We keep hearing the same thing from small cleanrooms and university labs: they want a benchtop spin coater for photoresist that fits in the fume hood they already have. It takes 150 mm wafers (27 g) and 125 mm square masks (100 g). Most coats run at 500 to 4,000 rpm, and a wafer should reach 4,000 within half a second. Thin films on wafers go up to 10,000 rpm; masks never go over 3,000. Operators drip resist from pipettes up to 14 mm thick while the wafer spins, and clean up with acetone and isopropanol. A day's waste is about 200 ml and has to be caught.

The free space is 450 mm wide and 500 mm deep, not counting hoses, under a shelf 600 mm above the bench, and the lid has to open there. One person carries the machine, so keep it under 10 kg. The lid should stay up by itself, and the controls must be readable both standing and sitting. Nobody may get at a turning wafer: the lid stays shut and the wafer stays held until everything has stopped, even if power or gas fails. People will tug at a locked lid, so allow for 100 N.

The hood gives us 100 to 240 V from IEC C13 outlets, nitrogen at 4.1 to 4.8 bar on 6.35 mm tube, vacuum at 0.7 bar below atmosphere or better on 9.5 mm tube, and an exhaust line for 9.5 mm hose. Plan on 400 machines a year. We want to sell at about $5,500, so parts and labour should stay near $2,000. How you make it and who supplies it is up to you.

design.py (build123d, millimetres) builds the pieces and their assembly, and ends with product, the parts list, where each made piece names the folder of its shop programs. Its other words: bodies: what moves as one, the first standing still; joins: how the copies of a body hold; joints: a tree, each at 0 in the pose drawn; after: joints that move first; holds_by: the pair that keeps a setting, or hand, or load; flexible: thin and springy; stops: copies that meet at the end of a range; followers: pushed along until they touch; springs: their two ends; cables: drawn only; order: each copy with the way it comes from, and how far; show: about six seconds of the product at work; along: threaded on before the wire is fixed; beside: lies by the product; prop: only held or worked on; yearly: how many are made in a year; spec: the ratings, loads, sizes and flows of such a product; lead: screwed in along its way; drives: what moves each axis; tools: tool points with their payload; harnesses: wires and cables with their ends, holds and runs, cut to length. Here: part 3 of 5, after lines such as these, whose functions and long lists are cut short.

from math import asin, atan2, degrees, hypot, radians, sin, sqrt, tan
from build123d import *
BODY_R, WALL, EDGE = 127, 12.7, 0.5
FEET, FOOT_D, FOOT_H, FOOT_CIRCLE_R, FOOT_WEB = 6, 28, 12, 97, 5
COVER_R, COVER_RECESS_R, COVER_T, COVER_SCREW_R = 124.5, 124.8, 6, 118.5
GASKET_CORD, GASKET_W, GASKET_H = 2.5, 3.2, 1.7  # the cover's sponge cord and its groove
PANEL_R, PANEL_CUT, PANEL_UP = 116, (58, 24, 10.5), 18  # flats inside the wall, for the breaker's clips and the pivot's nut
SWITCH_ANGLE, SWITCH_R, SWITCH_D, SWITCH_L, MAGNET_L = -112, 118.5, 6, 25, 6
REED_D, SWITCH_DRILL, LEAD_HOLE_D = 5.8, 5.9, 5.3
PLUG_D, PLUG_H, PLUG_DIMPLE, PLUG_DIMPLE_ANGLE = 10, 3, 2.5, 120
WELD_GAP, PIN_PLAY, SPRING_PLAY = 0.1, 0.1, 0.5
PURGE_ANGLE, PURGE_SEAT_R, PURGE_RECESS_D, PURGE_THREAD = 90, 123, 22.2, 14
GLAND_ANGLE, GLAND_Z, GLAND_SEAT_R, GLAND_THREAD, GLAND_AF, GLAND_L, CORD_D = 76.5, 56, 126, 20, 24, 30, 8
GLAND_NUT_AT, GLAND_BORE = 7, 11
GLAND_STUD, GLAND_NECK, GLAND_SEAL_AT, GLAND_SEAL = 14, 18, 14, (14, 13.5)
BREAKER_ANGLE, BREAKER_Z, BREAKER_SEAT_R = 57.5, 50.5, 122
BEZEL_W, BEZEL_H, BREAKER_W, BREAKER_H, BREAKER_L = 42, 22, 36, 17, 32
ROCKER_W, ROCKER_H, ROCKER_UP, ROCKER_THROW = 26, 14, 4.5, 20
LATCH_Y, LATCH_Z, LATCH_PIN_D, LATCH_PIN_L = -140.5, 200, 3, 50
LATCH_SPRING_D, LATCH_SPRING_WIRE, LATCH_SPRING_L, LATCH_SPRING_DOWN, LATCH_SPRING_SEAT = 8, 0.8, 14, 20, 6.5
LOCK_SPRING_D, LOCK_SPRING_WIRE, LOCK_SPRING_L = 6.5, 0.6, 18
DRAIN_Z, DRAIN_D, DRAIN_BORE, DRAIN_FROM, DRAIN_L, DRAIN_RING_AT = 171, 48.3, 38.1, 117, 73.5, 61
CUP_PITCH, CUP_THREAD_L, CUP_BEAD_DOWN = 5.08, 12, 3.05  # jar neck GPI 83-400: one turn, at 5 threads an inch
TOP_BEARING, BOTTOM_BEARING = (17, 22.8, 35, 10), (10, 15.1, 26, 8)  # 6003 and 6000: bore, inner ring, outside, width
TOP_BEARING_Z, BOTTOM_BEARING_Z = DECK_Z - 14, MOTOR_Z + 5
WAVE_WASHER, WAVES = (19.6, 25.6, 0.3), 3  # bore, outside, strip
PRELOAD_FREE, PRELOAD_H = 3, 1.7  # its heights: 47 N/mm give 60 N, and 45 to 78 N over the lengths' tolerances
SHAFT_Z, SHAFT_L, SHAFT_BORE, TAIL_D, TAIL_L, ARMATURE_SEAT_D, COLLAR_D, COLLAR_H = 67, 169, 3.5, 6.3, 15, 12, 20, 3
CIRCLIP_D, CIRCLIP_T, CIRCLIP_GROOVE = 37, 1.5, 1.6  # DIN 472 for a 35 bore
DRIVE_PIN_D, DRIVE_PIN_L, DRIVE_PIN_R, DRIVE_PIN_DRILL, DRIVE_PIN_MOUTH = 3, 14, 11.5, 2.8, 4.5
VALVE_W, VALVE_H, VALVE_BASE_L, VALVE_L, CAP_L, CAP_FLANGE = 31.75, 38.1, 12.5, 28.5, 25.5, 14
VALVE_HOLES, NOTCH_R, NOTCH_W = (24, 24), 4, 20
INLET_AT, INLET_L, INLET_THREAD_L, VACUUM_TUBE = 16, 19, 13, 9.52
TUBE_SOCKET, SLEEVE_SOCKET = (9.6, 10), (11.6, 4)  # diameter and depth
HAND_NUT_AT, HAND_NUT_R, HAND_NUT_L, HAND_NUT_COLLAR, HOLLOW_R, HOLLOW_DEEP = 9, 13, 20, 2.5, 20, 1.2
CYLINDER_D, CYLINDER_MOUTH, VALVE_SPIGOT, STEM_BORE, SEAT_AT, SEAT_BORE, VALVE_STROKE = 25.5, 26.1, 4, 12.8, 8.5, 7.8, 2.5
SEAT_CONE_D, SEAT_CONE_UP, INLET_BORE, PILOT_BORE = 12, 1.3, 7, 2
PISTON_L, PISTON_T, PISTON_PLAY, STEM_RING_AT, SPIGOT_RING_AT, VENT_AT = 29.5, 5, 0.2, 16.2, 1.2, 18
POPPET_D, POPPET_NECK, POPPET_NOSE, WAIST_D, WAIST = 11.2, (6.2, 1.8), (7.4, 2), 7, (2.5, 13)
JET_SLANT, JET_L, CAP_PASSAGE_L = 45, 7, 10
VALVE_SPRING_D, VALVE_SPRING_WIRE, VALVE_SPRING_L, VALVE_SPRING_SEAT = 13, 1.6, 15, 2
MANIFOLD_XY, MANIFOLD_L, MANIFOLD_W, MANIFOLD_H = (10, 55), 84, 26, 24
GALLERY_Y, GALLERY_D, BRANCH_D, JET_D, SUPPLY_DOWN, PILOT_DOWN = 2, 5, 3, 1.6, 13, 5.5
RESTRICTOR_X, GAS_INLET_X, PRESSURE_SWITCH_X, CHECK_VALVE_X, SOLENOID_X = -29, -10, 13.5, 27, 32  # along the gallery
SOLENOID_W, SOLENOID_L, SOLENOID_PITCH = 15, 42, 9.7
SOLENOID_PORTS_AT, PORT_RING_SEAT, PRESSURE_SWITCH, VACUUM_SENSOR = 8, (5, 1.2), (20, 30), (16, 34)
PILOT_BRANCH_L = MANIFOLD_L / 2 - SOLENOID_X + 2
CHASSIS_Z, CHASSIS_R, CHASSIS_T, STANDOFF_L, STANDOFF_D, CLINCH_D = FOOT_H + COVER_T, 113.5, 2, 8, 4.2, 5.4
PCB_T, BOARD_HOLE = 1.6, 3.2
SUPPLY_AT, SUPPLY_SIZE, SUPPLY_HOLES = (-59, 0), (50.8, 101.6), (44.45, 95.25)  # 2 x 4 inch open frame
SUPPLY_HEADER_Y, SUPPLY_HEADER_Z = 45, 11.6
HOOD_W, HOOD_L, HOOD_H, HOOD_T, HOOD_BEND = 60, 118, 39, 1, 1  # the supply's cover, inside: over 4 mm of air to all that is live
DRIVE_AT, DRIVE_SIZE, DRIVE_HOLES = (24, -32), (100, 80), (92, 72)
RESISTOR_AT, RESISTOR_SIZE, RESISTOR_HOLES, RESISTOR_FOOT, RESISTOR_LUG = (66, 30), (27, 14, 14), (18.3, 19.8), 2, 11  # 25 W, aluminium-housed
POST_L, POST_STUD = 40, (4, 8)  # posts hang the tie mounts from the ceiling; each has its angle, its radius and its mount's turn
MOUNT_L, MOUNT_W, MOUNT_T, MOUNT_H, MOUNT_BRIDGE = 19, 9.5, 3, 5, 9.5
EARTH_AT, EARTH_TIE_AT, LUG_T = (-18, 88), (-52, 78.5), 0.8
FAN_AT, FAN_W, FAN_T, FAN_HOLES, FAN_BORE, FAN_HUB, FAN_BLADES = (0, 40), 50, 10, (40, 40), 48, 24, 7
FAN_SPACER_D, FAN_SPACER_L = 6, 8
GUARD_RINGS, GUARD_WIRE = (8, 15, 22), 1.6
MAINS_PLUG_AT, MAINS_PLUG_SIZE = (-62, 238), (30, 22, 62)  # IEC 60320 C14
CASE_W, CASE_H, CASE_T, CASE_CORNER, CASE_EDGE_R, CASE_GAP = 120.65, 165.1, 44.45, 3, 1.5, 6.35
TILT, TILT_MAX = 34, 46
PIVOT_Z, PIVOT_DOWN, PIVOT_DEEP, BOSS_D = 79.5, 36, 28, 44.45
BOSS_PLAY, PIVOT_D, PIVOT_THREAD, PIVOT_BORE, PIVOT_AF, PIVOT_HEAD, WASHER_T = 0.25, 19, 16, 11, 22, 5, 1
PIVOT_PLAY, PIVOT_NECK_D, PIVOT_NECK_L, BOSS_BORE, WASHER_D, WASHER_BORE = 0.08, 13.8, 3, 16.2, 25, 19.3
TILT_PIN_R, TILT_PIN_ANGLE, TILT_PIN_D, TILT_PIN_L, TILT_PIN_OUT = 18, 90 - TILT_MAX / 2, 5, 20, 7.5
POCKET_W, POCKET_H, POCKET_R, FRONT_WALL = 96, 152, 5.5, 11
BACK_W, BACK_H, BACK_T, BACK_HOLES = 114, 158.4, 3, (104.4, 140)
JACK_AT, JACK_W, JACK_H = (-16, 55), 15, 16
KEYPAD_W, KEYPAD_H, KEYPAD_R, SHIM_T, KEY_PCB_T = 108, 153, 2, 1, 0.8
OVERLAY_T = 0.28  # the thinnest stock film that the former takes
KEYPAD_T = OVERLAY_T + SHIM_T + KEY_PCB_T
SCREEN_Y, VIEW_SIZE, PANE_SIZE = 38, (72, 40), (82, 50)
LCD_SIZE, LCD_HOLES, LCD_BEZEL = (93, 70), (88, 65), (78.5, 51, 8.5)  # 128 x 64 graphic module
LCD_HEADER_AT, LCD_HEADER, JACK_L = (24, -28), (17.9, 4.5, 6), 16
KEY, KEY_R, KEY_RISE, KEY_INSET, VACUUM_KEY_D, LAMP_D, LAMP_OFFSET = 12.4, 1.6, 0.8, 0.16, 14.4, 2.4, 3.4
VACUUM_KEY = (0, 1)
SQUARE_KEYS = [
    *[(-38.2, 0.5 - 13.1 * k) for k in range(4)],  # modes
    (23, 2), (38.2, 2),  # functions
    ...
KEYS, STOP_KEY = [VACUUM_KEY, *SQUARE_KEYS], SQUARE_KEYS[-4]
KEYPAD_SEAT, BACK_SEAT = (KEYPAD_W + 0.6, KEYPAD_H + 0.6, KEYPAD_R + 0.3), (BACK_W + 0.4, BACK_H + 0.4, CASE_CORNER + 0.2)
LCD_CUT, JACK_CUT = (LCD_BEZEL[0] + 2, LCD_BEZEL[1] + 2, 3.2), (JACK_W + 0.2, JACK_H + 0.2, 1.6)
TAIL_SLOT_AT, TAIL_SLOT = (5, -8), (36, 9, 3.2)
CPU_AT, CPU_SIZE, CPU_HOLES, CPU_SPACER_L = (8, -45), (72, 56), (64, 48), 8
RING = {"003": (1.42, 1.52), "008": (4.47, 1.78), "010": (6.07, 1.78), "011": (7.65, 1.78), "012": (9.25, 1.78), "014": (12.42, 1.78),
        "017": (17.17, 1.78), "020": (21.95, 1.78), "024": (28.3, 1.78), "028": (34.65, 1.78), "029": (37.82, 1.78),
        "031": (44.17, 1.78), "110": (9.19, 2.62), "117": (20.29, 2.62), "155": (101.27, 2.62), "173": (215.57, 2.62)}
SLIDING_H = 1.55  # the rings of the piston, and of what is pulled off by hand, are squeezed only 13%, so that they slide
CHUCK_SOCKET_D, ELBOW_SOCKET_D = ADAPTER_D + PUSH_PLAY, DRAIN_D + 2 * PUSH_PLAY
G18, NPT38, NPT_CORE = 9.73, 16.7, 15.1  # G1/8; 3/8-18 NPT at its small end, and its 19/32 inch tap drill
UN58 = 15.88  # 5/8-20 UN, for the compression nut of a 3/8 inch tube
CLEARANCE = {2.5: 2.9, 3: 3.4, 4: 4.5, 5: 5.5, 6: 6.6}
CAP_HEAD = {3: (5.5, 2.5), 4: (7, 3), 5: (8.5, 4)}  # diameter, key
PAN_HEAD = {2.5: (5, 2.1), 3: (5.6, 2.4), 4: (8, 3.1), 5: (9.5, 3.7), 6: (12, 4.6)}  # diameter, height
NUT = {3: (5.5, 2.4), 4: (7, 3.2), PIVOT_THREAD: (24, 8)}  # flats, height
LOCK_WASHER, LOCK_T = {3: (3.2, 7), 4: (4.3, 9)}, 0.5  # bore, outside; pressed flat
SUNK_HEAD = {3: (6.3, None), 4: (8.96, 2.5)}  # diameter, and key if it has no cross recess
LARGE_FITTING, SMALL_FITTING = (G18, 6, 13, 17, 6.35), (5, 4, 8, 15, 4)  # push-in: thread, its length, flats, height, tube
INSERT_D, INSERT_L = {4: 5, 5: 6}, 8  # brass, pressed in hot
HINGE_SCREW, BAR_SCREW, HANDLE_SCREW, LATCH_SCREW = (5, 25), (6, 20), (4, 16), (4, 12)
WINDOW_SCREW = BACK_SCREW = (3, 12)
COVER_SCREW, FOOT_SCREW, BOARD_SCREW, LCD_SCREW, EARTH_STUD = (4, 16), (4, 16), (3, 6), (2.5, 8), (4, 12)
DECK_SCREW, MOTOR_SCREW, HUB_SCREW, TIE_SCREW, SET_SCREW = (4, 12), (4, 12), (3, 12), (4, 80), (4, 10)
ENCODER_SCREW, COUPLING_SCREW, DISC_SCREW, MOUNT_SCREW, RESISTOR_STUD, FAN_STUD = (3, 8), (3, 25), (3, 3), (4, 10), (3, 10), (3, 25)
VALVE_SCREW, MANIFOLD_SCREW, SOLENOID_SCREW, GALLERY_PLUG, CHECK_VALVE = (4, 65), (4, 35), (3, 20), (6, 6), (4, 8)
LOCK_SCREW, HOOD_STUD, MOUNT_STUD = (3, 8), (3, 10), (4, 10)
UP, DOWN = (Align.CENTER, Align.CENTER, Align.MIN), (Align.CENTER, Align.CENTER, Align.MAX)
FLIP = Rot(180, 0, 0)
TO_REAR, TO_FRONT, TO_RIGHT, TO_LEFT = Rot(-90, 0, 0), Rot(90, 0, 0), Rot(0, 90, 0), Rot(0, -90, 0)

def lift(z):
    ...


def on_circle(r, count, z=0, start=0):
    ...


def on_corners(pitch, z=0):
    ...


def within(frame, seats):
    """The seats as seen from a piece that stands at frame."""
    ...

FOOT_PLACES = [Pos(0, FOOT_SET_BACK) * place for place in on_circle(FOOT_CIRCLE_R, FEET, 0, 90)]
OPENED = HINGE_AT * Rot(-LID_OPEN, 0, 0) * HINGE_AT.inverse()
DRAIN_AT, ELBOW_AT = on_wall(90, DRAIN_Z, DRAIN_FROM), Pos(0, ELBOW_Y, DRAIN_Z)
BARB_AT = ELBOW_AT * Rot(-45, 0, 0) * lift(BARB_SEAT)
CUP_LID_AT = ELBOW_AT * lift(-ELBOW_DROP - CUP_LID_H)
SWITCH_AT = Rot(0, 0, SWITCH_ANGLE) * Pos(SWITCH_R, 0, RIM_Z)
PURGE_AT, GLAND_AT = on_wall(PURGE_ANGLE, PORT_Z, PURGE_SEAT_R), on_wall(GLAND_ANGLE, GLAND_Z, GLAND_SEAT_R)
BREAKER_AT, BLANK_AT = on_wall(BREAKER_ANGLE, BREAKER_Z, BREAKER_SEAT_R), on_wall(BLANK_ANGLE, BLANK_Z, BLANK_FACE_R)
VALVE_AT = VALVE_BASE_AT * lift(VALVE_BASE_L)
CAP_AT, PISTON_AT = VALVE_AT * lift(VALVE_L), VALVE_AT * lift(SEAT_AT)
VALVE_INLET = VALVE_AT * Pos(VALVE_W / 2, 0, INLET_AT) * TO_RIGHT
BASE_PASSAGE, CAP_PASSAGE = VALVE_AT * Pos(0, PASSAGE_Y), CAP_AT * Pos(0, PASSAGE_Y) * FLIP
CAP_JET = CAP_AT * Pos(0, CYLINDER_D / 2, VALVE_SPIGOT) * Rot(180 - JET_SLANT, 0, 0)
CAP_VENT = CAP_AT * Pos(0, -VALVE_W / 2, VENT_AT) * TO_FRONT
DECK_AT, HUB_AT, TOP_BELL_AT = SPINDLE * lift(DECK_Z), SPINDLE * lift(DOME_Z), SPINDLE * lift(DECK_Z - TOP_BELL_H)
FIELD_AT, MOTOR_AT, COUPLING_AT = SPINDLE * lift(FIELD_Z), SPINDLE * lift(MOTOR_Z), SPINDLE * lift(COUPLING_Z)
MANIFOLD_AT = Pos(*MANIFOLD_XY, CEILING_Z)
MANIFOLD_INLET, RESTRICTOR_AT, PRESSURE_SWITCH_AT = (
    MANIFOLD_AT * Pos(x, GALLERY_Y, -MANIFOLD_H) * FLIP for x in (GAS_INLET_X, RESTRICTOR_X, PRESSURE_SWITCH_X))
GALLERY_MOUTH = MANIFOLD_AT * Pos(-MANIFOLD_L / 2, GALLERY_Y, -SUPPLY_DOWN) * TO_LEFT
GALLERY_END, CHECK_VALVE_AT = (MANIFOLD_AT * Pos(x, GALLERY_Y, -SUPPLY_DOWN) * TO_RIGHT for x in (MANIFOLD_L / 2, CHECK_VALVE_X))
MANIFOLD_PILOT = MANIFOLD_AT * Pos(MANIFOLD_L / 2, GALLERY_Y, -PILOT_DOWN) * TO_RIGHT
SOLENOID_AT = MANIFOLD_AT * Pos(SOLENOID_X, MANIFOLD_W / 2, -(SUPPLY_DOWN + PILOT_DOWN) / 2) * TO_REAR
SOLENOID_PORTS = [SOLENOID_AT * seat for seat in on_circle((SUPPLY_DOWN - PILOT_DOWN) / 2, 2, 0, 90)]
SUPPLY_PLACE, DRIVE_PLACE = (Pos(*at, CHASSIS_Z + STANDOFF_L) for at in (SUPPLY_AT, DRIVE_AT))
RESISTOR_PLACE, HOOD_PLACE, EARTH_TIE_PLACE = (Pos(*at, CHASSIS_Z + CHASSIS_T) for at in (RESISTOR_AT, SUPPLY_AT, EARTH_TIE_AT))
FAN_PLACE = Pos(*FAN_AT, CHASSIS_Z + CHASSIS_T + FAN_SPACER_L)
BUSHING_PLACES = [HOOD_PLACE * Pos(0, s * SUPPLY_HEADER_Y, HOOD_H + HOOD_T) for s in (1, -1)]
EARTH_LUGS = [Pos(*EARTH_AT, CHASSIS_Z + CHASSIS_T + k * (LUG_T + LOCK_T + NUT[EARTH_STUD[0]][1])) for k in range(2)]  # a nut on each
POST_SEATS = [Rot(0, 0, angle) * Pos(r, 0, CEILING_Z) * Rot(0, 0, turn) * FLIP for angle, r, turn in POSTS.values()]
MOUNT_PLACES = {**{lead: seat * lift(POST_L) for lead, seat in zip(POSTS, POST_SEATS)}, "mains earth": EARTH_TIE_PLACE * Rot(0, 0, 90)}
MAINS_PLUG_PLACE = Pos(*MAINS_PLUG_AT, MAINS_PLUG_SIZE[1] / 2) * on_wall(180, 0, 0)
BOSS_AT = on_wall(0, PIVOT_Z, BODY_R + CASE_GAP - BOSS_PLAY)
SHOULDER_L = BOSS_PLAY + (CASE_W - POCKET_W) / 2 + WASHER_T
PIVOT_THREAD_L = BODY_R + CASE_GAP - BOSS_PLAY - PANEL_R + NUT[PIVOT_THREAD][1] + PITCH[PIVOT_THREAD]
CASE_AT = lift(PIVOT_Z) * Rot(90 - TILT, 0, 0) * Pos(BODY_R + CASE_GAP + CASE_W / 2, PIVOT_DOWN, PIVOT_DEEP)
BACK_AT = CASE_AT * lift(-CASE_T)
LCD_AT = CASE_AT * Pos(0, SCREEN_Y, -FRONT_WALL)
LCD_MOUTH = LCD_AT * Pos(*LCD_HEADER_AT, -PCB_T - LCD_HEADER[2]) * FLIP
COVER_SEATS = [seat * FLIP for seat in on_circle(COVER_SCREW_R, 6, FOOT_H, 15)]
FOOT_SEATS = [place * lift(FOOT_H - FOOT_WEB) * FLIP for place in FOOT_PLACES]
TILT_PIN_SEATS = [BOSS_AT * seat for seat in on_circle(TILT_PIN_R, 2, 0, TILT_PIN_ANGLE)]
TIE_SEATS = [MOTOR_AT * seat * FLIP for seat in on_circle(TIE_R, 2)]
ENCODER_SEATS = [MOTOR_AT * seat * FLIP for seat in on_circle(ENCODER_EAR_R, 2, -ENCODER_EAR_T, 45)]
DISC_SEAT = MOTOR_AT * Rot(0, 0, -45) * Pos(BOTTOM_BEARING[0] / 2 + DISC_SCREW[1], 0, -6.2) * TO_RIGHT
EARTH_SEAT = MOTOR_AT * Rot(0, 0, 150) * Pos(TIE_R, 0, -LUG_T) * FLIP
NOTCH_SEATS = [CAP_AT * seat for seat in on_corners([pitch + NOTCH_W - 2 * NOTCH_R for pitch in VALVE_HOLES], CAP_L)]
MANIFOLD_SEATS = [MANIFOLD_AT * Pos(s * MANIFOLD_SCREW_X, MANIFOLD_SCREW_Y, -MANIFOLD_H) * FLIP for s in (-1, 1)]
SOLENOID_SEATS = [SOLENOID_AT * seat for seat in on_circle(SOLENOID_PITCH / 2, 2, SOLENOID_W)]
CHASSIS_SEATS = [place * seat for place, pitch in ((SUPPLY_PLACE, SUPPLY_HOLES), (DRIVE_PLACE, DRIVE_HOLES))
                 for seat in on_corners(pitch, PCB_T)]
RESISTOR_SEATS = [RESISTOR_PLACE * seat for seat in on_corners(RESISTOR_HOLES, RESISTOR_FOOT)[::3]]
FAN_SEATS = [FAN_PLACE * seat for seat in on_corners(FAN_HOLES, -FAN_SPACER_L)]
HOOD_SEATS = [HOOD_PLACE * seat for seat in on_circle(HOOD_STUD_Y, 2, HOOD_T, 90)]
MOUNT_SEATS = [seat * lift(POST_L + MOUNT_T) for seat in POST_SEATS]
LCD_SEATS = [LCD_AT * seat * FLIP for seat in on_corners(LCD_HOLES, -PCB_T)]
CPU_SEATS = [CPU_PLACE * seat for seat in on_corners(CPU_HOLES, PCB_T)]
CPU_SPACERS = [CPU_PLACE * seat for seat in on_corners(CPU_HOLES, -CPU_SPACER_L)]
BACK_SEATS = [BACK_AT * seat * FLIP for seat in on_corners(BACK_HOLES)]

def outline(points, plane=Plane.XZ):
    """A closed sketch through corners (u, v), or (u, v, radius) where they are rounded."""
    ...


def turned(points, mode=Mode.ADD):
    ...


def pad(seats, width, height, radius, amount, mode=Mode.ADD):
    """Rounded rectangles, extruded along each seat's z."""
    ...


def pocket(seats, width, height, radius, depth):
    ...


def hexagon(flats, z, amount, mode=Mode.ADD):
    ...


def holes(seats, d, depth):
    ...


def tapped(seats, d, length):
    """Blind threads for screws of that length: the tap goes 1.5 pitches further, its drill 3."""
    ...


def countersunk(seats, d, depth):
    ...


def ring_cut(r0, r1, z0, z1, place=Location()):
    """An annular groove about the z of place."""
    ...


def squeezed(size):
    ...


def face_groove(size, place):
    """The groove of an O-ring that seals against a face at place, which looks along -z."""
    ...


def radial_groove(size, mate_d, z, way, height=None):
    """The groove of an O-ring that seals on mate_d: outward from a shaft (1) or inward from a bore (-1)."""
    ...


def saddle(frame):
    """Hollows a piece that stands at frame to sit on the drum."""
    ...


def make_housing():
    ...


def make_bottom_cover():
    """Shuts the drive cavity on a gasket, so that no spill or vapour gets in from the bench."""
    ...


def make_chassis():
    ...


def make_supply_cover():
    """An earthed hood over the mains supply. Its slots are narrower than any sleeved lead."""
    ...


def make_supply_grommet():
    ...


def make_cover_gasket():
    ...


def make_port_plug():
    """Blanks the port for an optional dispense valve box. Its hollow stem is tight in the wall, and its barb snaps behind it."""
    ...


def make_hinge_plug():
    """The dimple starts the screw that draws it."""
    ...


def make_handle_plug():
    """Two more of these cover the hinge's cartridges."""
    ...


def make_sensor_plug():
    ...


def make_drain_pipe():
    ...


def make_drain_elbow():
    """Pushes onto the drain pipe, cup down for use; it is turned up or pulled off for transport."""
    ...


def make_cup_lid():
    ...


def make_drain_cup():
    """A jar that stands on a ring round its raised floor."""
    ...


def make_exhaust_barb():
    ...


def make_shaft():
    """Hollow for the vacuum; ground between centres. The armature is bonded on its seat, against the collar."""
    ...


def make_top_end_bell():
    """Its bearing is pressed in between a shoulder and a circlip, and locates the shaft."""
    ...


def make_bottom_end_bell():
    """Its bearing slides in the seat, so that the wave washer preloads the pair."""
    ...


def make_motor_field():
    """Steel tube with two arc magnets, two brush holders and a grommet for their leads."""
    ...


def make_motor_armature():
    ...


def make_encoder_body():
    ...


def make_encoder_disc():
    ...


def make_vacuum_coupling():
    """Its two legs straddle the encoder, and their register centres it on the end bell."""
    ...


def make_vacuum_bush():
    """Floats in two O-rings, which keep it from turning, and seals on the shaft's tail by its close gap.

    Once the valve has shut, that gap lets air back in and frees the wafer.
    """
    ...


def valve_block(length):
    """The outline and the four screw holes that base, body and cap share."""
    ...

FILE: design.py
def make_valve_body():
    """The threaded inlet for the compression nut is in one piece with it."""
    top, spigot_r = VALVE_L + VALVE_SPIGOT, CYLINDER_D / 2 - 0.05
    mouth, passage = within(VALVE_AT, [VALVE_INLET * lift(INLET_L), BASE_PASSAGE * FLIP])
    with BuildPart() as body:
        valve_block(VALVE_L)
        Cylinder(spigot_r, top, align=UP)
        with Locations(mouth):
            Cylinder(UN58 / 2, INLET_L, align=DOWN)
        chamfer(body.edges().sort_by(Axis.X)[-1], 1)
        radial_groove("020", CYLINDER_D, VALVE_L + SPIGOT_RING_AT, -1)
        with Locations(lift(top)):
            CounterSinkHole(STEM_BORE / 2, STEM_BORE / 2 + EDGE, top - SEAT_AT - SEAT_CONE_UP, 60)
        with Locations(lift(SEAT_AT + SEAT_CONE_UP)):
            CounterSinkHole(SEAT_BORE / 2, SEAT_CONE_D / 2, SEAT_AT + SEAT_CONE_UP, 90)
        holes([mouth], *SLEEVE_SOCKET)
        holes([mouth], *TUBE_SOCKET)
        holes([mouth], INLET_BORE, INLET_L + VALVE_W / 2)
        holes([passage], PILOT_BORE, VALVE_L)
    return body.part


def make_valve_cap():
    """Pilot gas enters under the piston by a slanted jet; the spring's side is vented downward."""
    end = SEAT_AT + PISTON_L - VALVE_L + VALVE_STROKE
    passage, jet, vent = within(CAP_AT, [CAP_PASSAGE, CAP_JET, CAP_VENT])
    with BuildPart() as cap:
        valve_block(CAP_L)
        pocket(within(CAP_AT, NOTCH_SEATS), NOTCH_W, NOTCH_W, NOTCH_R, CAP_L - CAP_FLANGE)
        turned([(0, 0), (CYLINDER_MOUTH / 2, 0), (CYLINDER_D / 2, EDGE), (CYLINDER_D / 2, end), (0, end)], Mode.SUBTRACT)
        holes([FLIP], VALVE_SPRING_D + SPRING_PLAY, end - VALVE_STROKE - VALVE_SPRING_SEAT + VALVE_SPRING_L)
        holes([passage], *PORT_RING_SEAT)
        holes([passage], PILOT_BORE, CAP_PASSAGE_L)
        holes([jet * lift(PILOT_BORE)], PILOT_BORE, PILOT_BORE + JET_L)
        holes([vent], PILOT_BORE, VALVE_W / 2)
    return cap.part


def make_valve_piston():
    """The poppet at its tip holds the seat's O-ring in a neck; the suction passes round the waist."""
    stem_r, head_r, under = (STEM_BORE - PISTON_PLAY) / 2, (CYLINDER_D - PISTON_PLAY) / 2, PISTON_L - PISTON_T
    (nose_d, nose_l), (neck_d, neck_l) = POPPET_NOSE, POPPET_NECK
    with BuildPart() as piston:
        turned([(0, -nose_l), (nose_d / 2, -nose_l), (nose_d / 2, neck_l / 2), (POPPET_D / 2, neck_l / 2), (POPPET_D / 2, WAIST[1]),
                (stem_r, WAIST[1]), (stem_r, under), (head_r, under), (head_r, PISTON_L), (0, PISTON_L)])
        ring_cut(neck_d / 2, stem_r, -neck_l / 2, neck_l / 2)
        ring_cut(WAIST_D / 2, head_r, *WAIST)
        radial_groove("012", STEM_BORE, STEM_RING_AT, -1, SLIDING_H)
        radial_groove("020", CYLINDER_D, PISTON_L - PISTON_T / 2, -1, SLIDING_H)
        holes([lift(PISTON_L)], VALVE_SPRING_D + SPRING_PLAY, VALVE_SPRING_SEAT)
    return piston.part


def sleeve(bore, outside, length):
    with BuildPart() as tube:
        Cylinder(outside / 2, length, align=UP)
        Hole(bore / 2)
    return tube.part


def make_valve_spring():
    return sleeve(VALVE_SPRING_D - 2 * VALVE_SPRING_WIRE, VALVE_SPRING_D, VALVE_SPRING_L)


def make_latch_spring():
    return sleeve(LATCH_SPRING_D - 2 * LATCH_SPRING_WIRE, LATCH_SPRING_D, LATCH_SPRING_L)


def make_lock_spring():
    return sleeve(LOCK_SPRING_D - 2 * LOCK_SPRING_WIRE, LOCK_SPRING_D, LOCK_SPRING_L)

def make_manifold():
    """The check valve parts its gallery: the pressure switch sees the gas fail, while the solenoid's end stays charged."""
    inlet, restrictor, switch, mouth, far_end, check, pilot = within(
        MANIFOLD_AT, [MANIFOLD_INLET, RESTRICTOR_AT, PRESSURE_SWITCH_AT, GALLERY_MOUTH, GALLERY_END, CHECK_VALVE_AT, MANIFOLD_PILOT])
    with BuildPart() as manifold:
        pad([Location()], MANIFOLD_L, MANIFOLD_W, 2, -MANIFOLD_H)
        tapped([inlet, switch], *LARGE_FITTING[:2])
        tapped([restrictor, pilot], *SMALL_FITTING[:2])
        tapped([mouth, far_end], *GALLERY_PLUG)
        holes([mouth], GALLERY_D, MANIFOLD_L / 2 + CHECK_VALVE_X - CHECK_VALVE[1])
        holes([far_end], GALLERY_D, MANIFOLD_L / 2 - CHECK_VALVE_X)
        with Locations(check):
            CounterSinkHole(CHECK_VALVE[0] / 2, GALLERY_D / 2, CHECK_VALVE[1], 118)
        holes([inlet, restrictor, switch], BRANCH_D, MANIFOLD_H - SUPPLY_DOWN)
        holes([pilot], BRANCH_D, PILOT_BRANCH_L)
        holes(within(MANIFOLD_AT, SOLENOID_PORTS), JET_D, MANIFOLD_W / 2 - GALLERY_Y)
        holes(within(MANIFOLD_AT, SOLENOID_PORTS), *PORT_RING_SEAT)
        tapped(within(MANIFOLD_AT, SOLENOID_SEATS), *SOLENOID_SCREW)
        holes(within(MANIFOLD_AT, MANIFOLD_SEATS), CLEARANCE[4], MANIFOLD_H)
    return manifold.part


def make_gas_screw(d, length, bore):
    """A headless insert with a passage through it."""
    with BuildPart() as insert:
        add(make_set_screw(d, length))
        Hole(bore / 2)
    return insert.part


def make_pilot_solenoid():
    with BuildPart() as solenoid:
        pad([Pos(0, SOLENOID_L / 2 - SOLENOID_PORTS_AT)], SOLENOID_W, SOLENOID_L, 1, SOLENOID_W)
        holes(within(SOLENOID_AT, SOLENOID_SEATS), 3.2, SOLENOID_W)
        holes([seat * FLIP for seat in within(SOLENOID_AT, SOLENOID_PORTS)], JET_D, 6)
    return solenoid.part


def make_sensor(d, length):
    """A pressure cell with a G1/8 stem."""
    with BuildPart() as sensor:
        Cylinder(G18 / 2, LARGE_FITTING[1], align=DOWN)
        hexagon(14, 0, 6)
        with Locations(lift(6)):
            Cylinder(d / 2, length - 6, align=UP)
        chamfer(sensor.edges().sort_by(Axis.Z)[-1], 1)
        holes([lift(-LARGE_FITTING[1]) * FLIP], 3, 10)
    return sensor.part


def make_push_in(thread, thread_l, flats, height, tube, bore=None):
    with BuildPart() as fitting:
        turned([(0, -thread_l), (thread / 2, -thread_l), (thread / 2, 0), (flats / 2 - 0.2, 0), (flats / 2 - 0.2, height - 3),
                (tube / 2 + 1, height - 3), (tube / 2 + 1, height - 1), (flats / 2 - 0.5, height - 1), (flats / 2 - 0.5, height), (0, height)])
        hexagon(flats, 0, 6)
        Hole((bore or tube - 1.6) / 2)
        holes([lift(height)], tube, height - 3)
    return fitting.part


def make_purge_inlet():
    """Push-in bulkhead union for 1/4 inch tube."""
    r = PURGE_THREAD / 2
    with BuildPart() as union:
        turned([(0, -20), (5.3, -20), (5.3, -17), (r, -17), (r, 9), (4.5, 9), (4.5, 10.5), (5.5, 10.5), (5.5, 12), (0, 12)])
        hexagon(17, 0, 5)
        Hole(2.3)
        holes([lift(12), lift(-20) * FLIP], 6.35, 14)
    return union.part


def make_vacuum_sleeve():
    r, foot = SLEEVE_SOCKET[0] / 2, INLET_L - SLEEVE_SOCKET[1]
    with BuildPart() as ferrule:
        turned([(VACUUM_TUBE / 2, foot), (r, foot), (r, INLET_L), (7, INLET_L), (7, 21), (VACUUM_TUBE / 2, 21)])
    return ferrule.part


def make_vacuum_gripper():
    with BuildPart() as gripper:
        turned([(VACUUM_TUBE / 2, 21), (7, 21), (5.6, 26), (VACUUM_TUBE / 2, 26)])
    return gripper.part


def make_vacuum_nut():
    """Hand nut with six hollowed flats over a plain hexagonal collar."""
    top = HAND_NUT_AT + HAND_NUT_L
    with BuildPart() as nut:
        with BuildSketch(Plane.XY.offset(HAND_NUT_AT)) as plan:
            flats = RegularPolygon(HAND_NUT_R, 6)
            fillet(plan.vertices(), 1)
        extrude(amount=HAND_NUT_L)
        holes(on_circle(flats.apothem - HOLLOW_DEEP + HOLLOW_R, 6, top, 30), 2 * HOLLOW_R, HAND_NUT_L - HAND_NUT_COLLAR)
        turned([(0, 0), (UN58 / 2, 0), (UN58 / 2, 21), (7, 21), (5.6, 26), (4.9, 26), (4.9, top), (0, top)], Mode.SUBTRACT)
    return nut.part


# Mains and drive

def make_cord_gland():
    with BuildPart() as gland:
        turned([(0, -GLAND_STUD), (GLAND_THREAD / 2, -GLAND_STUD), (GLAND_THREAD / 2, GLAND_NECK), (0, GLAND_NECK)])
        hexagon(GLAND_AF, 0, 4)
        Hole(GLAND_BORE / 2)
        holes([lift(GLAND_SEAL_AT) * FLIP], *GLAND_SEAL)
    return gland.part


def make_gland_nut():
    """A dome nut with ribbed corners; it closes the rubber seal on the cord."""
    r = GLAND_AF / 2
    with BuildPart() as nut:
        with BuildSketch(Plane.XY.offset(GLAND_NUT_AT)):
            RegularPolygon(r, 6, major_radius=False)
            Circle(r + 0.9, mode=Mode.INTERSECT)
            for start in (-5, 0, 5):
                with PolarLocations(r + 0.9, 6, start):
                    Circle(0.3, mode=Mode.SUBTRACT)
        extrude(amount=10)
        turned([(0, GLAND_NUT_AT), (r - 0.3, GLAND_NUT_AT), (r - 0.3, GLAND_L, 5.5), (0, GLAND_L)])
        Hole(GLAND_BORE / 2)
        holes([FLIP], GLAND_THREAD, GLAND_NECK + 1)
        holes([lift(GLAND_SEAL_AT) * FLIP], *GLAND_SEAL)
    return nut.part


def make_lid_switch():
    """A sealed reed switch; it lies between a shoulder and the plug in the rim."""
    with BuildPart() as switch:
        Cylinder(REED_D / 2, SWITCH_L, align=UP)
    return switch.part


def make_mains_plug():
    """Moulded on the cord; three blades in a shroud."""
    width, height, length = MAINS_PLUG_SIZE
    with BuildPart() as plug:
        Cone(CORD_D / 2 + 1, CORD_D / 2 + 3, 16, align=UP)
        pad([lift(16)], width, height, 4, length - 16)
        pocket([lift(length)], 24.5, 16.5, 2, 17)
        with Locations(*[(x, y, length - 17) for x, y in ((-7, -2), (0, 2), (7, -2))]):
            Box(2, 4, 15, align=UP)
    return plug.part


def make_breaker_body():
    grip = PANEL_R - BREAKER_SEAT_R - 0.05
    with BuildPart() as breaker:
        pad([Location()], BEZEL_W, BEZEL_H, 3, 2)
        pad([Location()], BREAKER_W, BREAKER_H, 2, -BREAKER_L)
        for s in (-1, 1):
            barb = outline([(s * BREAKER_H / 2, grip), (s * (BREAKER_H / 2 + 0.6), grip), (s * BREAKER_H / 2, grip - 5)], Plane.YZ)
            extrude(barb, 4, both=True)
        pocket([lift(2)], ROCKER_W + 3, ROCKER_H + 0.2, 1, 9)
        with Locations(*on_circle(10, 2, -BREAKER_L)):
            Box(0.8, 6.3, 8, align=DOWN)
    return breaker.part


def make_breaker_rocker():
    half = ROCKER_W / 2
    with BuildPart() as rocker:
        side = outline([(-half, -3), (half, -3), (half, ROCKER_UP, 1.5), (0, ROCKER_UP - 1.5, 20), (-half, ROCKER_UP, 1.5)])
        extrude(side, ROCKER_H / 2, both=True)
    return rocker.part


def make_breaker_boot():
    with BuildPart() as boot:
        pad([lift(2)], ROCKER_W + 6, ROCKER_H + 2.6, 2.5, ROCKER_UP + 2)
        fillet(boot.edges().group_by(Axis.Z)[-1], 2)
        pocket([lift(2) * FLIP], ROCKER_W + 4, ROCKER_H + 0.8, 1.5, ROCKER_UP + 0.9)
    return boot.part


def make_power_supply():
    headers = [(0, s * SUPPLY_HEADER_Y, width, 8.5, SUPPLY_HEADER_Z - PCB_T) for s, width in ((1, 12), (-1, 16))]
    with BuildPart() as supply:
        pad([Location()], *SUPPLY_SIZE, 1, PCB_T)
        holes(on_corners(SUPPLY_HOLES, PCB_T), 3.3, PCB_T)
        with Locations(lift(PCB_T)):
            for x, y, *size in ((0, -12, 28, 28, 22), (-21, 0, 4, 62, 23), (21, 0, 4, 62, 23), (8, 28, 14, 16, 18),
                                *headers):  # transformer, heat sinks, choke
                with Locations((x, y)):
                    Box(*size, align=UP)
            for x, y, d in ((-9, 14, 18), (-11, -33, 10), (0, -33, 10), (11, -33, 10)):  # capacitors
                with Locations((x, y)):
                    Cylinder(d / 2, 20, align=UP)
    return supply.part


def make_brake_resistor():
    """Takes the spindle's energy as it slows down."""
    length, width, height = RESISTOR_SIZE
    with BuildPart() as resistor:
        Box(length, width, height, align=UP)
        fillet(resistor.edges().filter_by(Axis.X).group_by(Axis.Z)[-1], 3)
        pad([Location()], length, 2 * width, 1, RESISTOR_FOOT)
        with Locations(lift(height / 2)):
            Box(length + 2 * RESISTOR_LUG, 1, 3.5)
        holes(within(RESISTOR_PLACE, RESISTOR_SEATS), BOARD_HOLE, RESISTOR_FOOT)
    return resistor.part


def make_fan():
    """Stirs the closed cavity: draws along the chassis and through the supply, and blows up."""
    with BuildPart() as fan:
        pad([Location()], FAN_W, FAN_W, 4, FAN_T)
        Hole(FAN_BORE / 2)
        Cylinder(FAN_HUB / 2, FAN_T - 1, align=UP)
        with Locations(*[seat * Rot(30, 0, 0) for seat in on_circle((FAN_BORE + FAN_HUB) / 4 - EDGE, FAN_BLADES, FAN_T / 2)]):
            Box((FAN_BORE - FAN_HUB) / 2, FAN_T, 1)
        with Locations(Rot(0, 0, 45), Rot(0, 0, -45)):
            Box(FAN_W, 2, 1.5, align=UP)
        holes(on_corners(FAN_HOLES, FAN_T), CLEARANCE[FAN_STUD[0]], FAN_T)
    return fan.part


def make_fan_guard():
    """Keeps the leads out of the fan."""
    with BuildPart() as guard:
        with BuildSketch():
            for r in reversed(GUARD_RINGS):
                Circle(r + GUARD_WIRE / 2)
                Circle(r - GUARD_WIRE / 2, mode=Mode.SUBTRACT)
            for angle in (45, -45):
                Rectangle(hypot(*FAN_HOLES), GUARD_WIRE, rotation=angle)
            with Locations(*on_corners(FAN_HOLES)):
                Circle(CLEARANCE[FAN_STUD[0]] / 2 + GUARD_WIRE)
                Circle(CLEARANCE[FAN_STUD[0]] / 2, mode=Mode.SUBTRACT)
        extrude(amount=GUARD_WIRE)
    return guard.part


def make_tie_mount():
    """Screwed down at one end; the tie passes under the bridge at the other."""
    with BuildPart() as mount:
        pad([Pos((MOUNT_L - MOUNT_W) / 2, 0)], MOUNT_L, MOUNT_W, 2, MOUNT_T)
        with Locations((MOUNT_BRIDGE, 0)):
            Box(MOUNT_W / 2, MOUNT_W, MOUNT_H, align=UP)
            with Locations(lift(MOUNT_T)):
                Box(MOUNT_W - 1, MOUNT_W / 2, 1.6, mode=Mode.SUBTRACT)
        Hole(CLEARANCE[MOUNT_SCREW[0]] / 2)
    return mount.part


def bare_board(size, pitch):
    with BuildPart() as board:
        pad([Location()], *size, 2, PCB_T)
        holes(on_corners(pitch, PCB_T), BOARD_HOLE, PCB_T)
    return board.part


def make_drive_board():
    return bare_board(DRIVE_SIZE, DRIVE_HOLES)


# Controller

def make_pivot_boss():
    """Its O-ring brakes the tilt. The two stop pins lie captive through it, from the housing's wall to the case's slots."""
    with BuildPart() as boss:
        Cylinder(BOSS_D / 2, WALL, align=DOWN)
        saddle(BOSS_AT)
        Hole(BOSS_BORE / 2)
        face_groove("117", lift(BOSS_PLAY))
        holes(within(BOSS_AT, TILT_PIN_SEATS), TILT_PIN_D + PIN_PLAY, WALL)
    return boss.part


def make_pivot_bolt():
    """A hollow shoulder bolt: the controller turns on it, and its cable runs through it."""
    tip, neck, shoulder_r = -SHOULDER_L - PIVOT_THREAD_L, -SHOULDER_L - PIVOT_NECK_L, (PIVOT_D - PIVOT_PLAY) / 2
    with BuildPart() as bolt:
        turned([(0, tip), (PIVOT_THREAD / 2 - 1, tip), (PIVOT_THREAD / 2, tip + 1), (PIVOT_THREAD / 2, neck), (PIVOT_NECK_D / 2, neck),
                (PIVOT_NECK_D / 2, -SHOULDER_L), (shoulder_r, -SHOULDER_L), (shoulder_r, 0), (0, 0)])
        hexagon(PIVOT_AF, 0, PIVOT_HEAD)
        Hole(PIVOT_BORE / 2)
        chamfer(bolt.edges().filter_by(GeomType.CIRCLE).group_by(SortBy.RADIUS)[0], EDGE)
    return bolt.part


def make_pivot_washer():
    return sleeve(WASHER_BORE, WASHER_D, WASHER_T)


def make_controller_case():
    side = CASE_AT.inverse() * BOSS_AT * lift(BOSS_PLAY)
    play = degrees(2 * PIN_PLAY / TILT_PIN_R)
    with BuildPart() as case:
        pad([Location()], CASE_W, CASE_H, CASE_CORNER, -CASE_T)
        fillet(case.edges().group_by(Axis.Z)[-1], CASE_EDGE_R)
        chamfer(case.edges().group_by(Axis.Z)[0], EDGE)
        pocket([Location()], *KEYPAD_SEAT, KEYPAD_T)
        pocket([lift(-CASE_T) * FLIP], *BACK_SEAT, BACK_T)
        pocket([lift(-CASE_T) * FLIP], POCKET_W, POCKET_H, POCKET_R, CASE_T - FRONT_WALL)
        pocket([Pos(0, SCREEN_Y)], *LCD_CUT, FRONT_WALL)
        pocket([Pos(*TAIL_SLOT_AT)], *TAIL_SLOT, FRONT_WALL)
        holes([side * FLIP], PIVOT_D, SHOULDER_L)
        with BuildSketch(Plane(side)):  # the slots' ends stop the tilt
            for angle in (TILT_PIN_ANGLE, TILT_PIN_ANGLE + 180):
                with BuildLine(mode=Mode.PRIVATE):
                    arc = CenterArc((0, 0), TILT_PIN_R, angle - TILT + play, TILT_MAX - 2 * play)
                SlotArc(arc, TILT_PIN_D + 4 * PIN_PLAY)
        extrude(amount=TILT_PIN_OUT + EDGE, mode=Mode.SUBTRACT)
        # Tapped through from the front, where the keypad covers them
        holes(within(CASE_AT, LCD_SEATS), LCD_SCREW[0], PCB_T + FRONT_WALL)
        holes(within(CASE_AT, CPU_SPACERS), BOARD_SCREW[0], FRONT_WALL)
        tapped(within(CASE_AT, BACK_SEATS), *BACK_SCREW)
    return case.part


def make_controller_back():
    with BuildPart() as back:
        pad([Location()], BACK_W, BACK_H, CASE_CORNER, BACK_T)
        pocket([Pos(*JACK_AT, BACK_T)], *JACK_CUT, BACK_T)
        countersunk(within(BACK_AT, BACK_SEATS), 3, BACK_T)
    return back.part


def key_bumps(inset, z, mode):
    with BuildSketch(Plane.XY.offset(z)) as keys:
        with Locations(*SQUARE_KEYS):
            RectangleRounded(KEY - 2 * inset, KEY - 2 * inset, KEY_R - inset)
        with Locations(VACUUM_KEY):
            Circle(VACUUM_KEY_D / 2 - inset)
    extrude(keys.sketch, KEY_RISE, taper=30, mode=mode)
    with Locations(*[(x + LAMP_OFFSET, y + LAMP_OFFSET, z + KEY_RISE) for x, y in KEYS]):
        Cylinder(LAMP_D / 2 - inset, 0.2, align=UP, mode=mode)


def make_keypad_overlay():
    """One unbroken film of hard-coated polyester, clear over the display, with 18 embossed keys that each have a lamp window."""
    with BuildPart() as overlay:
        pad([Location()], KEYPAD_W, KEYPAD_H, KEYPAD_R, OVERLAY_T)
        key_bumps(0, OVERLAY_T, Mode.ADD)
        key_bumps(KEY_INSET, 0, Mode.SUBTRACT)
    return overlay.part


def make_keypad_spacer():
    with BuildPart() as spacer:
        with BuildSketch():
            RectangleRounded(KEYPAD_W, KEYPAD_H, KEYPAD_R)
            with Locations((0, SCREEN_Y)):
                RectangleRounded(PANE_SIZE[0] + 0.5, PANE_SIZE[1] + 0.5, 2, mode=Mode.SUBTRACT)
            with Locations(*SQUARE_KEYS):
                RectangleRounded(KEY - 1, KEY - 1, 1, mode=Mode.SUBTRACT)
            with Locations(VACUUM_KEY):
                Circle((VACUUM_KEY_D - 1) / 2, mode=Mode.SUBTRACT)
        extrude(amount=SHIM_T)
    return spacer.part


def make_display_pane():
    """Backs the overlay's window; no liquid reaches it."""
    with BuildPart() as pane:
        pad([Location()], *PANE_SIZE, 2, SHIM_T)
    return pane.part


def make_key_board():
    with BuildPart() as board:
        pad([Location()], KEYPAD_W, KEYPAD_H, KEYPAD_R, KEY_PCB_T)
        pocket([Pos(0, SCREEN_Y, KEY_PCB_T)], *VIEW_SIZE, 1.5, KEY_PCB_T)
    return board.part


def make_processor_board():
    return bare_board(CPU_SIZE, CPU_HOLES)


def make_display():
    with BuildPart() as display:
        pad([Location()], *LCD_SIZE, 1.5, -PCB_T)
        pad([Location()], *LCD_BEZEL[:2], 1.5, LCD_BEZEL[2])
        holes(on_corners(LCD_HOLES), 2.7, PCB_T)
        with Locations(*within(LCD_AT, [LCD_MOUTH])):
            Box(*LCD_HEADER, align=DOWN)
    return display.part


def make_computer_port():
    """Snap-in modular jack under its dust cap."""
    with BuildPart() as jack:
        pad([Location()], JACK_W + 3, JACK_H + 3, 1.5, 1.5)
        pad([Location()], JACK_W, 9, 1, 9)
        pad([Location()], JACK_W, JACK_H, 1.5, -JACK_L)
        for s in (-1, 1):
            barb = outline([(s * JACK_W / 2, -BACK_T - 0.05), (s * (JACK_W / 2 + 0.6), -BACK_T - 0.05), (s * JACK_W / 2, -BACK_T - 4)])
            extrude(barb, 3, both=True)
    return jack.part


# Standard parts

def shank(d, length):
    Cylinder(d / 2, length, align=DOWN)


def cross_recess(d, z, depth):
    with Locations(lift(z), lift(z) * Rot(0, 0, 90)):
        Box(d, d / 5, depth, align=DOWN, mode=Mode.SUBTRACT)


def make_cap_screw(d, length):
    head_d, key = CAP_HEAD[d]
    with BuildPart() as screw:
        Cylinder(head_d / 2, d, align=UP)
        chamfer(screw.edges().sort_by(Axis.Z)[-1], d / 10)
        shank(d, length)
        hexagon(key, d, -0.55 * d, Mode.SUBTRACT)
    return screw.part


def make_pan_screw(d, length):
    head_d, head_h = PAN_HEAD[d]
    with BuildPart() as screw:
        Cylinder(head_d / 2, head_h, align=UP)
        fillet(screw.edges().sort_by(Axis.Z)[-1], 0.55 * head_h)
        shank(d, length)
        cross_recess(d, head_h, 0.6 * head_h)
    return screw.part


def make_sunk_screw(d, length):
    head_d, key = SUNK_HEAD[d]
    with BuildPart() as screw:
        turned([(0, -length), (d / 2, -length), (d / 2, (d - head_d) / 2), (head_d / 2, 0), (0, 0)])
        if key:
            hexagon(key, 0, -0.44 * d, Mode.SUBTRACT)
        else:
            cross_recess(d, 0, 0.4 * d)
    return screw.part


def make_set_screw(d, length):
    with BuildPart() as screw:
        shank(d, length)
        chamfer(screw.edges().sort_by(Axis.Z)[0], 0.12 * d)
        hexagon(d / 2, 0, -0.39 * length, Mode.SUBTRACT)
    return screw.part


def make_pin(d, length):
    with BuildPart() as pin:
        Cylinder(d / 2, length, align=UP)
        chamfer(pin.edges().filter_by(GeomType.CIRCLE), d / 10)
    return pin.part


def make_grooved_pin(d, length, start, end):
    """Three grooves raise ridges between start and end, which bite into the hole."""
    with BuildPart() as pin:
        add(make_pin(d, length))
        with Locations(*[seat * Rot(0, 0, 45) for seat in on_circle(d / 2, 3, start)]):
            Box(d / 10, d / 10, end - start, align=UP, mode=Mode.SUBTRACT)
    return pin.part


def make_circlip():
    r = CIRCLIP_D / 2
    with BuildPart() as clip:
        with BuildSketch():
            Circle(r)
            with Locations((0.7, 0)):
                Circle(r - 2.7, mode=Mode.SUBTRACT)
            Rectangle(r, 11, align=(Align.MIN, Align.CENTER), mode=Mode.SUBTRACT)
            with PolarLocations(r - 2.8, 2, -24, 96):
                Circle(2.6)
                Circle(1.25, mode=Mode.SUBTRACT)
        extrude(amount=CIRCLIP_T)
    return clip.part


def make_hex_spacer(length, d, stud_l):
    with BuildPart() as spacer:
        hexagon(NUT[d][0], 0, length)
        shank(d, stud_l)
        holes([lift(length)], d, stud_l)
    return spacer.part


def make_nut(d):
    flats, height = NUT[d]
    with BuildPart() as nut:
        hexagon(flats, 0, height)
        Hole(d / 2)
    return nut.part


def make_clinch_nut():
    with BuildPart() as nut:
        turned([(2, -0.9), (CLINCH_D / 2, -0.9), (CLINCH_D / 2, 0), (3.95, 0), (3.95, 2), (2, 2)])
    return nut.part


def make_insert(d):
    with BuildPart() as insert:
        shank(INSERT_D[d], INSERT_L)
        Hole(d / 2)
    return insert.part


def make_foot():
    with BuildPart() as foot:
        turned([(2.2, 0), (2.2, -FOOT_WEB), (5, -FOOT_WEB), (5, -FOOT_H), (FOOT_D / 2 - EDGE, -FOOT_H, 1), (FOOT_D / 2, 0)])
    return foot.part


def make_o_ring(size, stretched_to=None):
    bore, cord = RING[size]
    with BuildPart() as ring:
        Torus(((stretched_to or bore) + cord) / 2, cord / 2)
    return ring.part


def make_inner_ring(bore, ring, outside, width):
    return sleeve(bore, ring, width)


def make_outer_ring(bore, ring, outside, width):
    return sleeve(ring + 0.5, outside, width)


def make_wave_washer():
    """Stands higher than its gap, and so presses on the bearing's outer ring."""
    bore, outside, strip = WAVE_WASHER
    rise = PRELOAD_FREE - strip
    with BuildPart() as washer:
        for wave in range(WAVES):
            phases = range(360 * wave, 360 * (wave + 1) + 1, 45)
            stations = [Rot(0, 0, phase / WAVES) * Pos((bore + outside) / 4, 0, rise / 2 * sin(radians(phase))) for phase in phases]
            with BuildSketch(*[Plane(station * TO_FRONT) for station in stations]):
                Rectangle((outside - bore) / 2, strip)
            loft()
    return washer.part


def in_face(size):
    """Where an O-ring lies under the face that it seals against."""
    return lift(-squeezed(size) / 2)


if __name__ == "__main__":
    hinge_plug, sensor_plug, handle_plug = make_hinge_plug(), make_sensor_plug(), make_handle_plug()
    hinge_screw, board_screw, window_screw = make_pan_screw(*HINGE_SCREW), make_pan_screw(*BOARD_SCREW), make_sunk_screw(*WINDOW_SCREW)
    large_fitting, small_fitting = make_push_in(*LARGE_FITTING), make_push_in(*SMALL_FITTING)
    drive_pin = make_grooved_pin(DRIVE_PIN_D, DRIVE_PIN_L, 0, DRIVE_PIN_L / 2)
    latch_pin = make_grooved_pin(LATCH_PIN_D, LATCH_PIN_L, LATCH_PIN_L / 3, 2 * LATCH_PIN_L / 3)
    assembly = Compound(children=[
        Location() * make_housing(),  # Housing-1
        BLANK_AT * make_port_plug(),  # Port plug-1
        PURGE_AT * Rot(0, 0, 30) * make_purge_inlet(),  # Purge inlet-1
        GLAND_AT * make_cord_gland(),  # Cord gland-1
        GLAND_AT * lift(GLAND_SEAL_AT) * sleeve(CORD_D, *GLAND_SEAL),  # Gland seal-1
        GLAND_AT * Rot(0, 0, 30) * make_gland_nut(),  # Gland nut-1
        MAINS_PLUG_PLACE * make_mains_plug(),  # Mains plug-1
        BREAKER_AT * make_breaker_body(),  # Breaker body-1
        BREAKER_AT * Rot(0, -ROCKER_THROW / 2, 0) * make_breaker_rocker(),  # Breaker rocker-1
        BREAKER_AT * make_breaker_boot(),  # Breaker boot-1
        SWITCH_AT * lift(-PLUG_H - SWITCH_L) * make_lid_switch(),  # Lid switch-1
        *[place * sensor_plug for place in (SWITCH_AT, OPENED * SWITCH_AT * FLIP)],  # Sensor plug

        lift(FOOT_H) * make_bottom_cover(),  # Bottom cover-1
        lift(FOOT_H + COVER_T + GASKET_H / 2) * make_cover_gasket(),  # Cover gasket-1
        *[seat * make_sunk_screw(*COVER_SCREW) for seat in COVER_SEATS],  # Cover screw
        *[place * lift(FOOT_H) * make_foot() for place in FOOT_PLACES],  # Foot
        *[seat * make_pan_screw(*FOOT_SCREW) for seat in FOOT_SEATS],  # Foot screw
        lift(CHASSIS_Z) * make_chassis(),  # Chassis-1
        *[place * lift(CHASSIS_Z + CHASSIS_T) * make_clinch_nut() for place in FOOT_PLACES],  # Clinch nut
        *[seat * lift(-PCB_T - STANDOFF_L) * sleeve(3, STANDOFF_D, STANDOFF_L) for seat in CHASSIS_SEATS],  # Standoff
        Pos(*EARTH_AT, CHASSIS_Z) * make_pin(*EARTH_STUD),  # Earth stud-1
        *[lug * lift(LUG_T) * sleeve(*LOCK_WASHER[4], LOCK_T) for lug in EARTH_LUGS],  # Earth washer
        *[lug * lift(LUG_T + LOCK_T) * make_nut(EARTH_STUD[0]) for lug in EARTH_LUGS],  # Earth nut
        RESISTOR_PLACE * make_brake_resistor(),  # Brake resistor-1
        *[seat * lift(-RESISTOR_FOOT - CHASSIS_T) * make_pin(*RESISTOR_STUD) for seat in RESISTOR_SEATS],  # Resistor stud
        *[seat * make_nut(RESISTOR_STUD[0]) for seat in RESISTOR_SEATS],  # Resistor nut

        *[seat * lift(-CHASSIS_T) * make_pin(*FAN_STUD) for seat in FAN_SEATS],  # Fan stud
        *[seat * sleeve(BOARD_HOLE, FAN_SPACER_D, FAN_SPACER_L) for seat in FAN_SEATS],  # Fan spacer
        FAN_PLACE * make_fan(),  # Fan-1
        FAN_PLACE * lift(FAN_T) * make_fan_guard(),  # Fan guard-1
        *[seat * lift(FAN_SPACER_L + FAN_T + GUARD_WIRE) * make_nut(FAN_STUD[0]) for seat in FAN_SEATS],  # Fan nut
        *[seat * make_hex_spacer(POST_L, *POST_STUD) for seat in POST_SEATS],  # Tie post
        *[place * make_tie_mount() for place in MOUNT_PLACES.values()],  # Tie mount
        *[seat * make_pan_screw(*MOUNT_SCREW) for seat in MOUNT_SEATS],  # Mount screw
        EARTH_TIE_PLACE * lift(-CHASSIS_T) * make_pin(*MOUNT_STUD),  # Mount stud-1
        EARTH_TIE_PLACE * lift(MOUNT_T) * make_nut(MOUNT_STUD[0]),  # Mount nut-1
        SUPPLY_PLACE * make_power_supply(),  # Power supply-1
        HOOD_PLACE * make_supply_cover(),  # Supply cover-1
        *[place * make_supply_grommet() for place in BUSHING_PLACES],  # Supply grommet
        *[seat * lift(-HOOD_T - CHASSIS_T) * make_pin(*HOOD_STUD) for seat in HOOD_SEATS],  # Supply cover stud
        *[seat * sleeve(*LOCK_WASHER[3], LOCK_T) for seat in HOOD_SEATS],  # Supply cover washer
        *[seat * lift(LOCK_T) * make_nut(HOOD_STUD[0]) for seat in HOOD_SEATS],  # Supply cover nut
        DRIVE_PLACE * make_drive_board(),  # Drive board-1
        *[seat * board_screw for seat in CHASSIS_SEATS + CPU_SEATS],  # Board screw

        DRAIN_AT * make_drain_pipe(),  # Drain pipe-1
        DRAIN_AT * lift(DRAIN_RING_AT) * make_o_ring("031", ELBOW_SOCKET_D - 2 * SLIDING_H),  # Drain O-ring-1
        ELBOW_AT * make_drain_elbow(),  # Drain elbow-1
        BARB_AT * make_exhaust_barb(),  # Exhaust barb-1
        CUP_LID_AT * make_cup_lid(),  # Cup lid-1
        CUP_LID_AT * lift(CUP_THREAD_L) * make_drain_cup(),  # Drain cup-1

        lift(SHAFT_Z) * make_shaft(),  # Shaft-1
        FIELD_AT * make_motor_field(),  # Motor field-1
        FIELD_AT * make_motor_armature(),  # Motor armature-1
        TOP_BELL_AT * make_top_end_bell(),  # Top end bell-1
        MOTOR_AT * make_bottom_end_bell(),  # Bottom end bell-1
        lift(TOP_BEARING_Z) * make_inner_ring(*TOP_BEARING),  # Top bearing inner-1
        lift(TOP_BEARING_Z) * make_outer_ring(*TOP_BEARING),  # Top bearing outer-1
        lift(TOP_BEARING_Z - CIRCLIP_T) * make_circlip(),  # Circlip-1
        lift(BOTTOM_BEARING_Z) * make_inner_ring(*BOTTOM_BEARING),  # Bottom bearing inner-1
        lift(BOTTOM_BEARING_Z) * make_outer_ring(*BOTTOM_BEARING),  # Bottom bearing outer-1
        lift(BOTTOM_BEARING_Z - PRELOAD_H / 2) * make_wave_washer(),  # Wave washer-1
        *[seat * make_cap_screw(*TIE_SCREW) for seat in TIE_SEATS],  # Tie screw
        EARTH_SEAT * sleeve(*LOCK_WASHER[3], LOCK_T),  # Earth screw washer-1
        EARTH_SEAT * lift(LOCK_T) * board_screw,  # Earth screw-1
        MOTOR_AT * make_encoder_body(),  # Encoder body-1
        MOTOR_AT * make_encoder_disc(),  # Encoder disc-1
        DISC_SEAT * make_set_screw(*DISC_SCREW),  # Disc screw-1
        *[seat * make_pan_screw(*ENCODER_SCREW) for seat in ENCODER_SEATS],  # Encoder screw
        COUPLING_AT * make_vacuum_coupling(),  # Vacuum coupling-1
        COUPLING_AT * make_vacuum_bush(),  # Vacuum bush-1
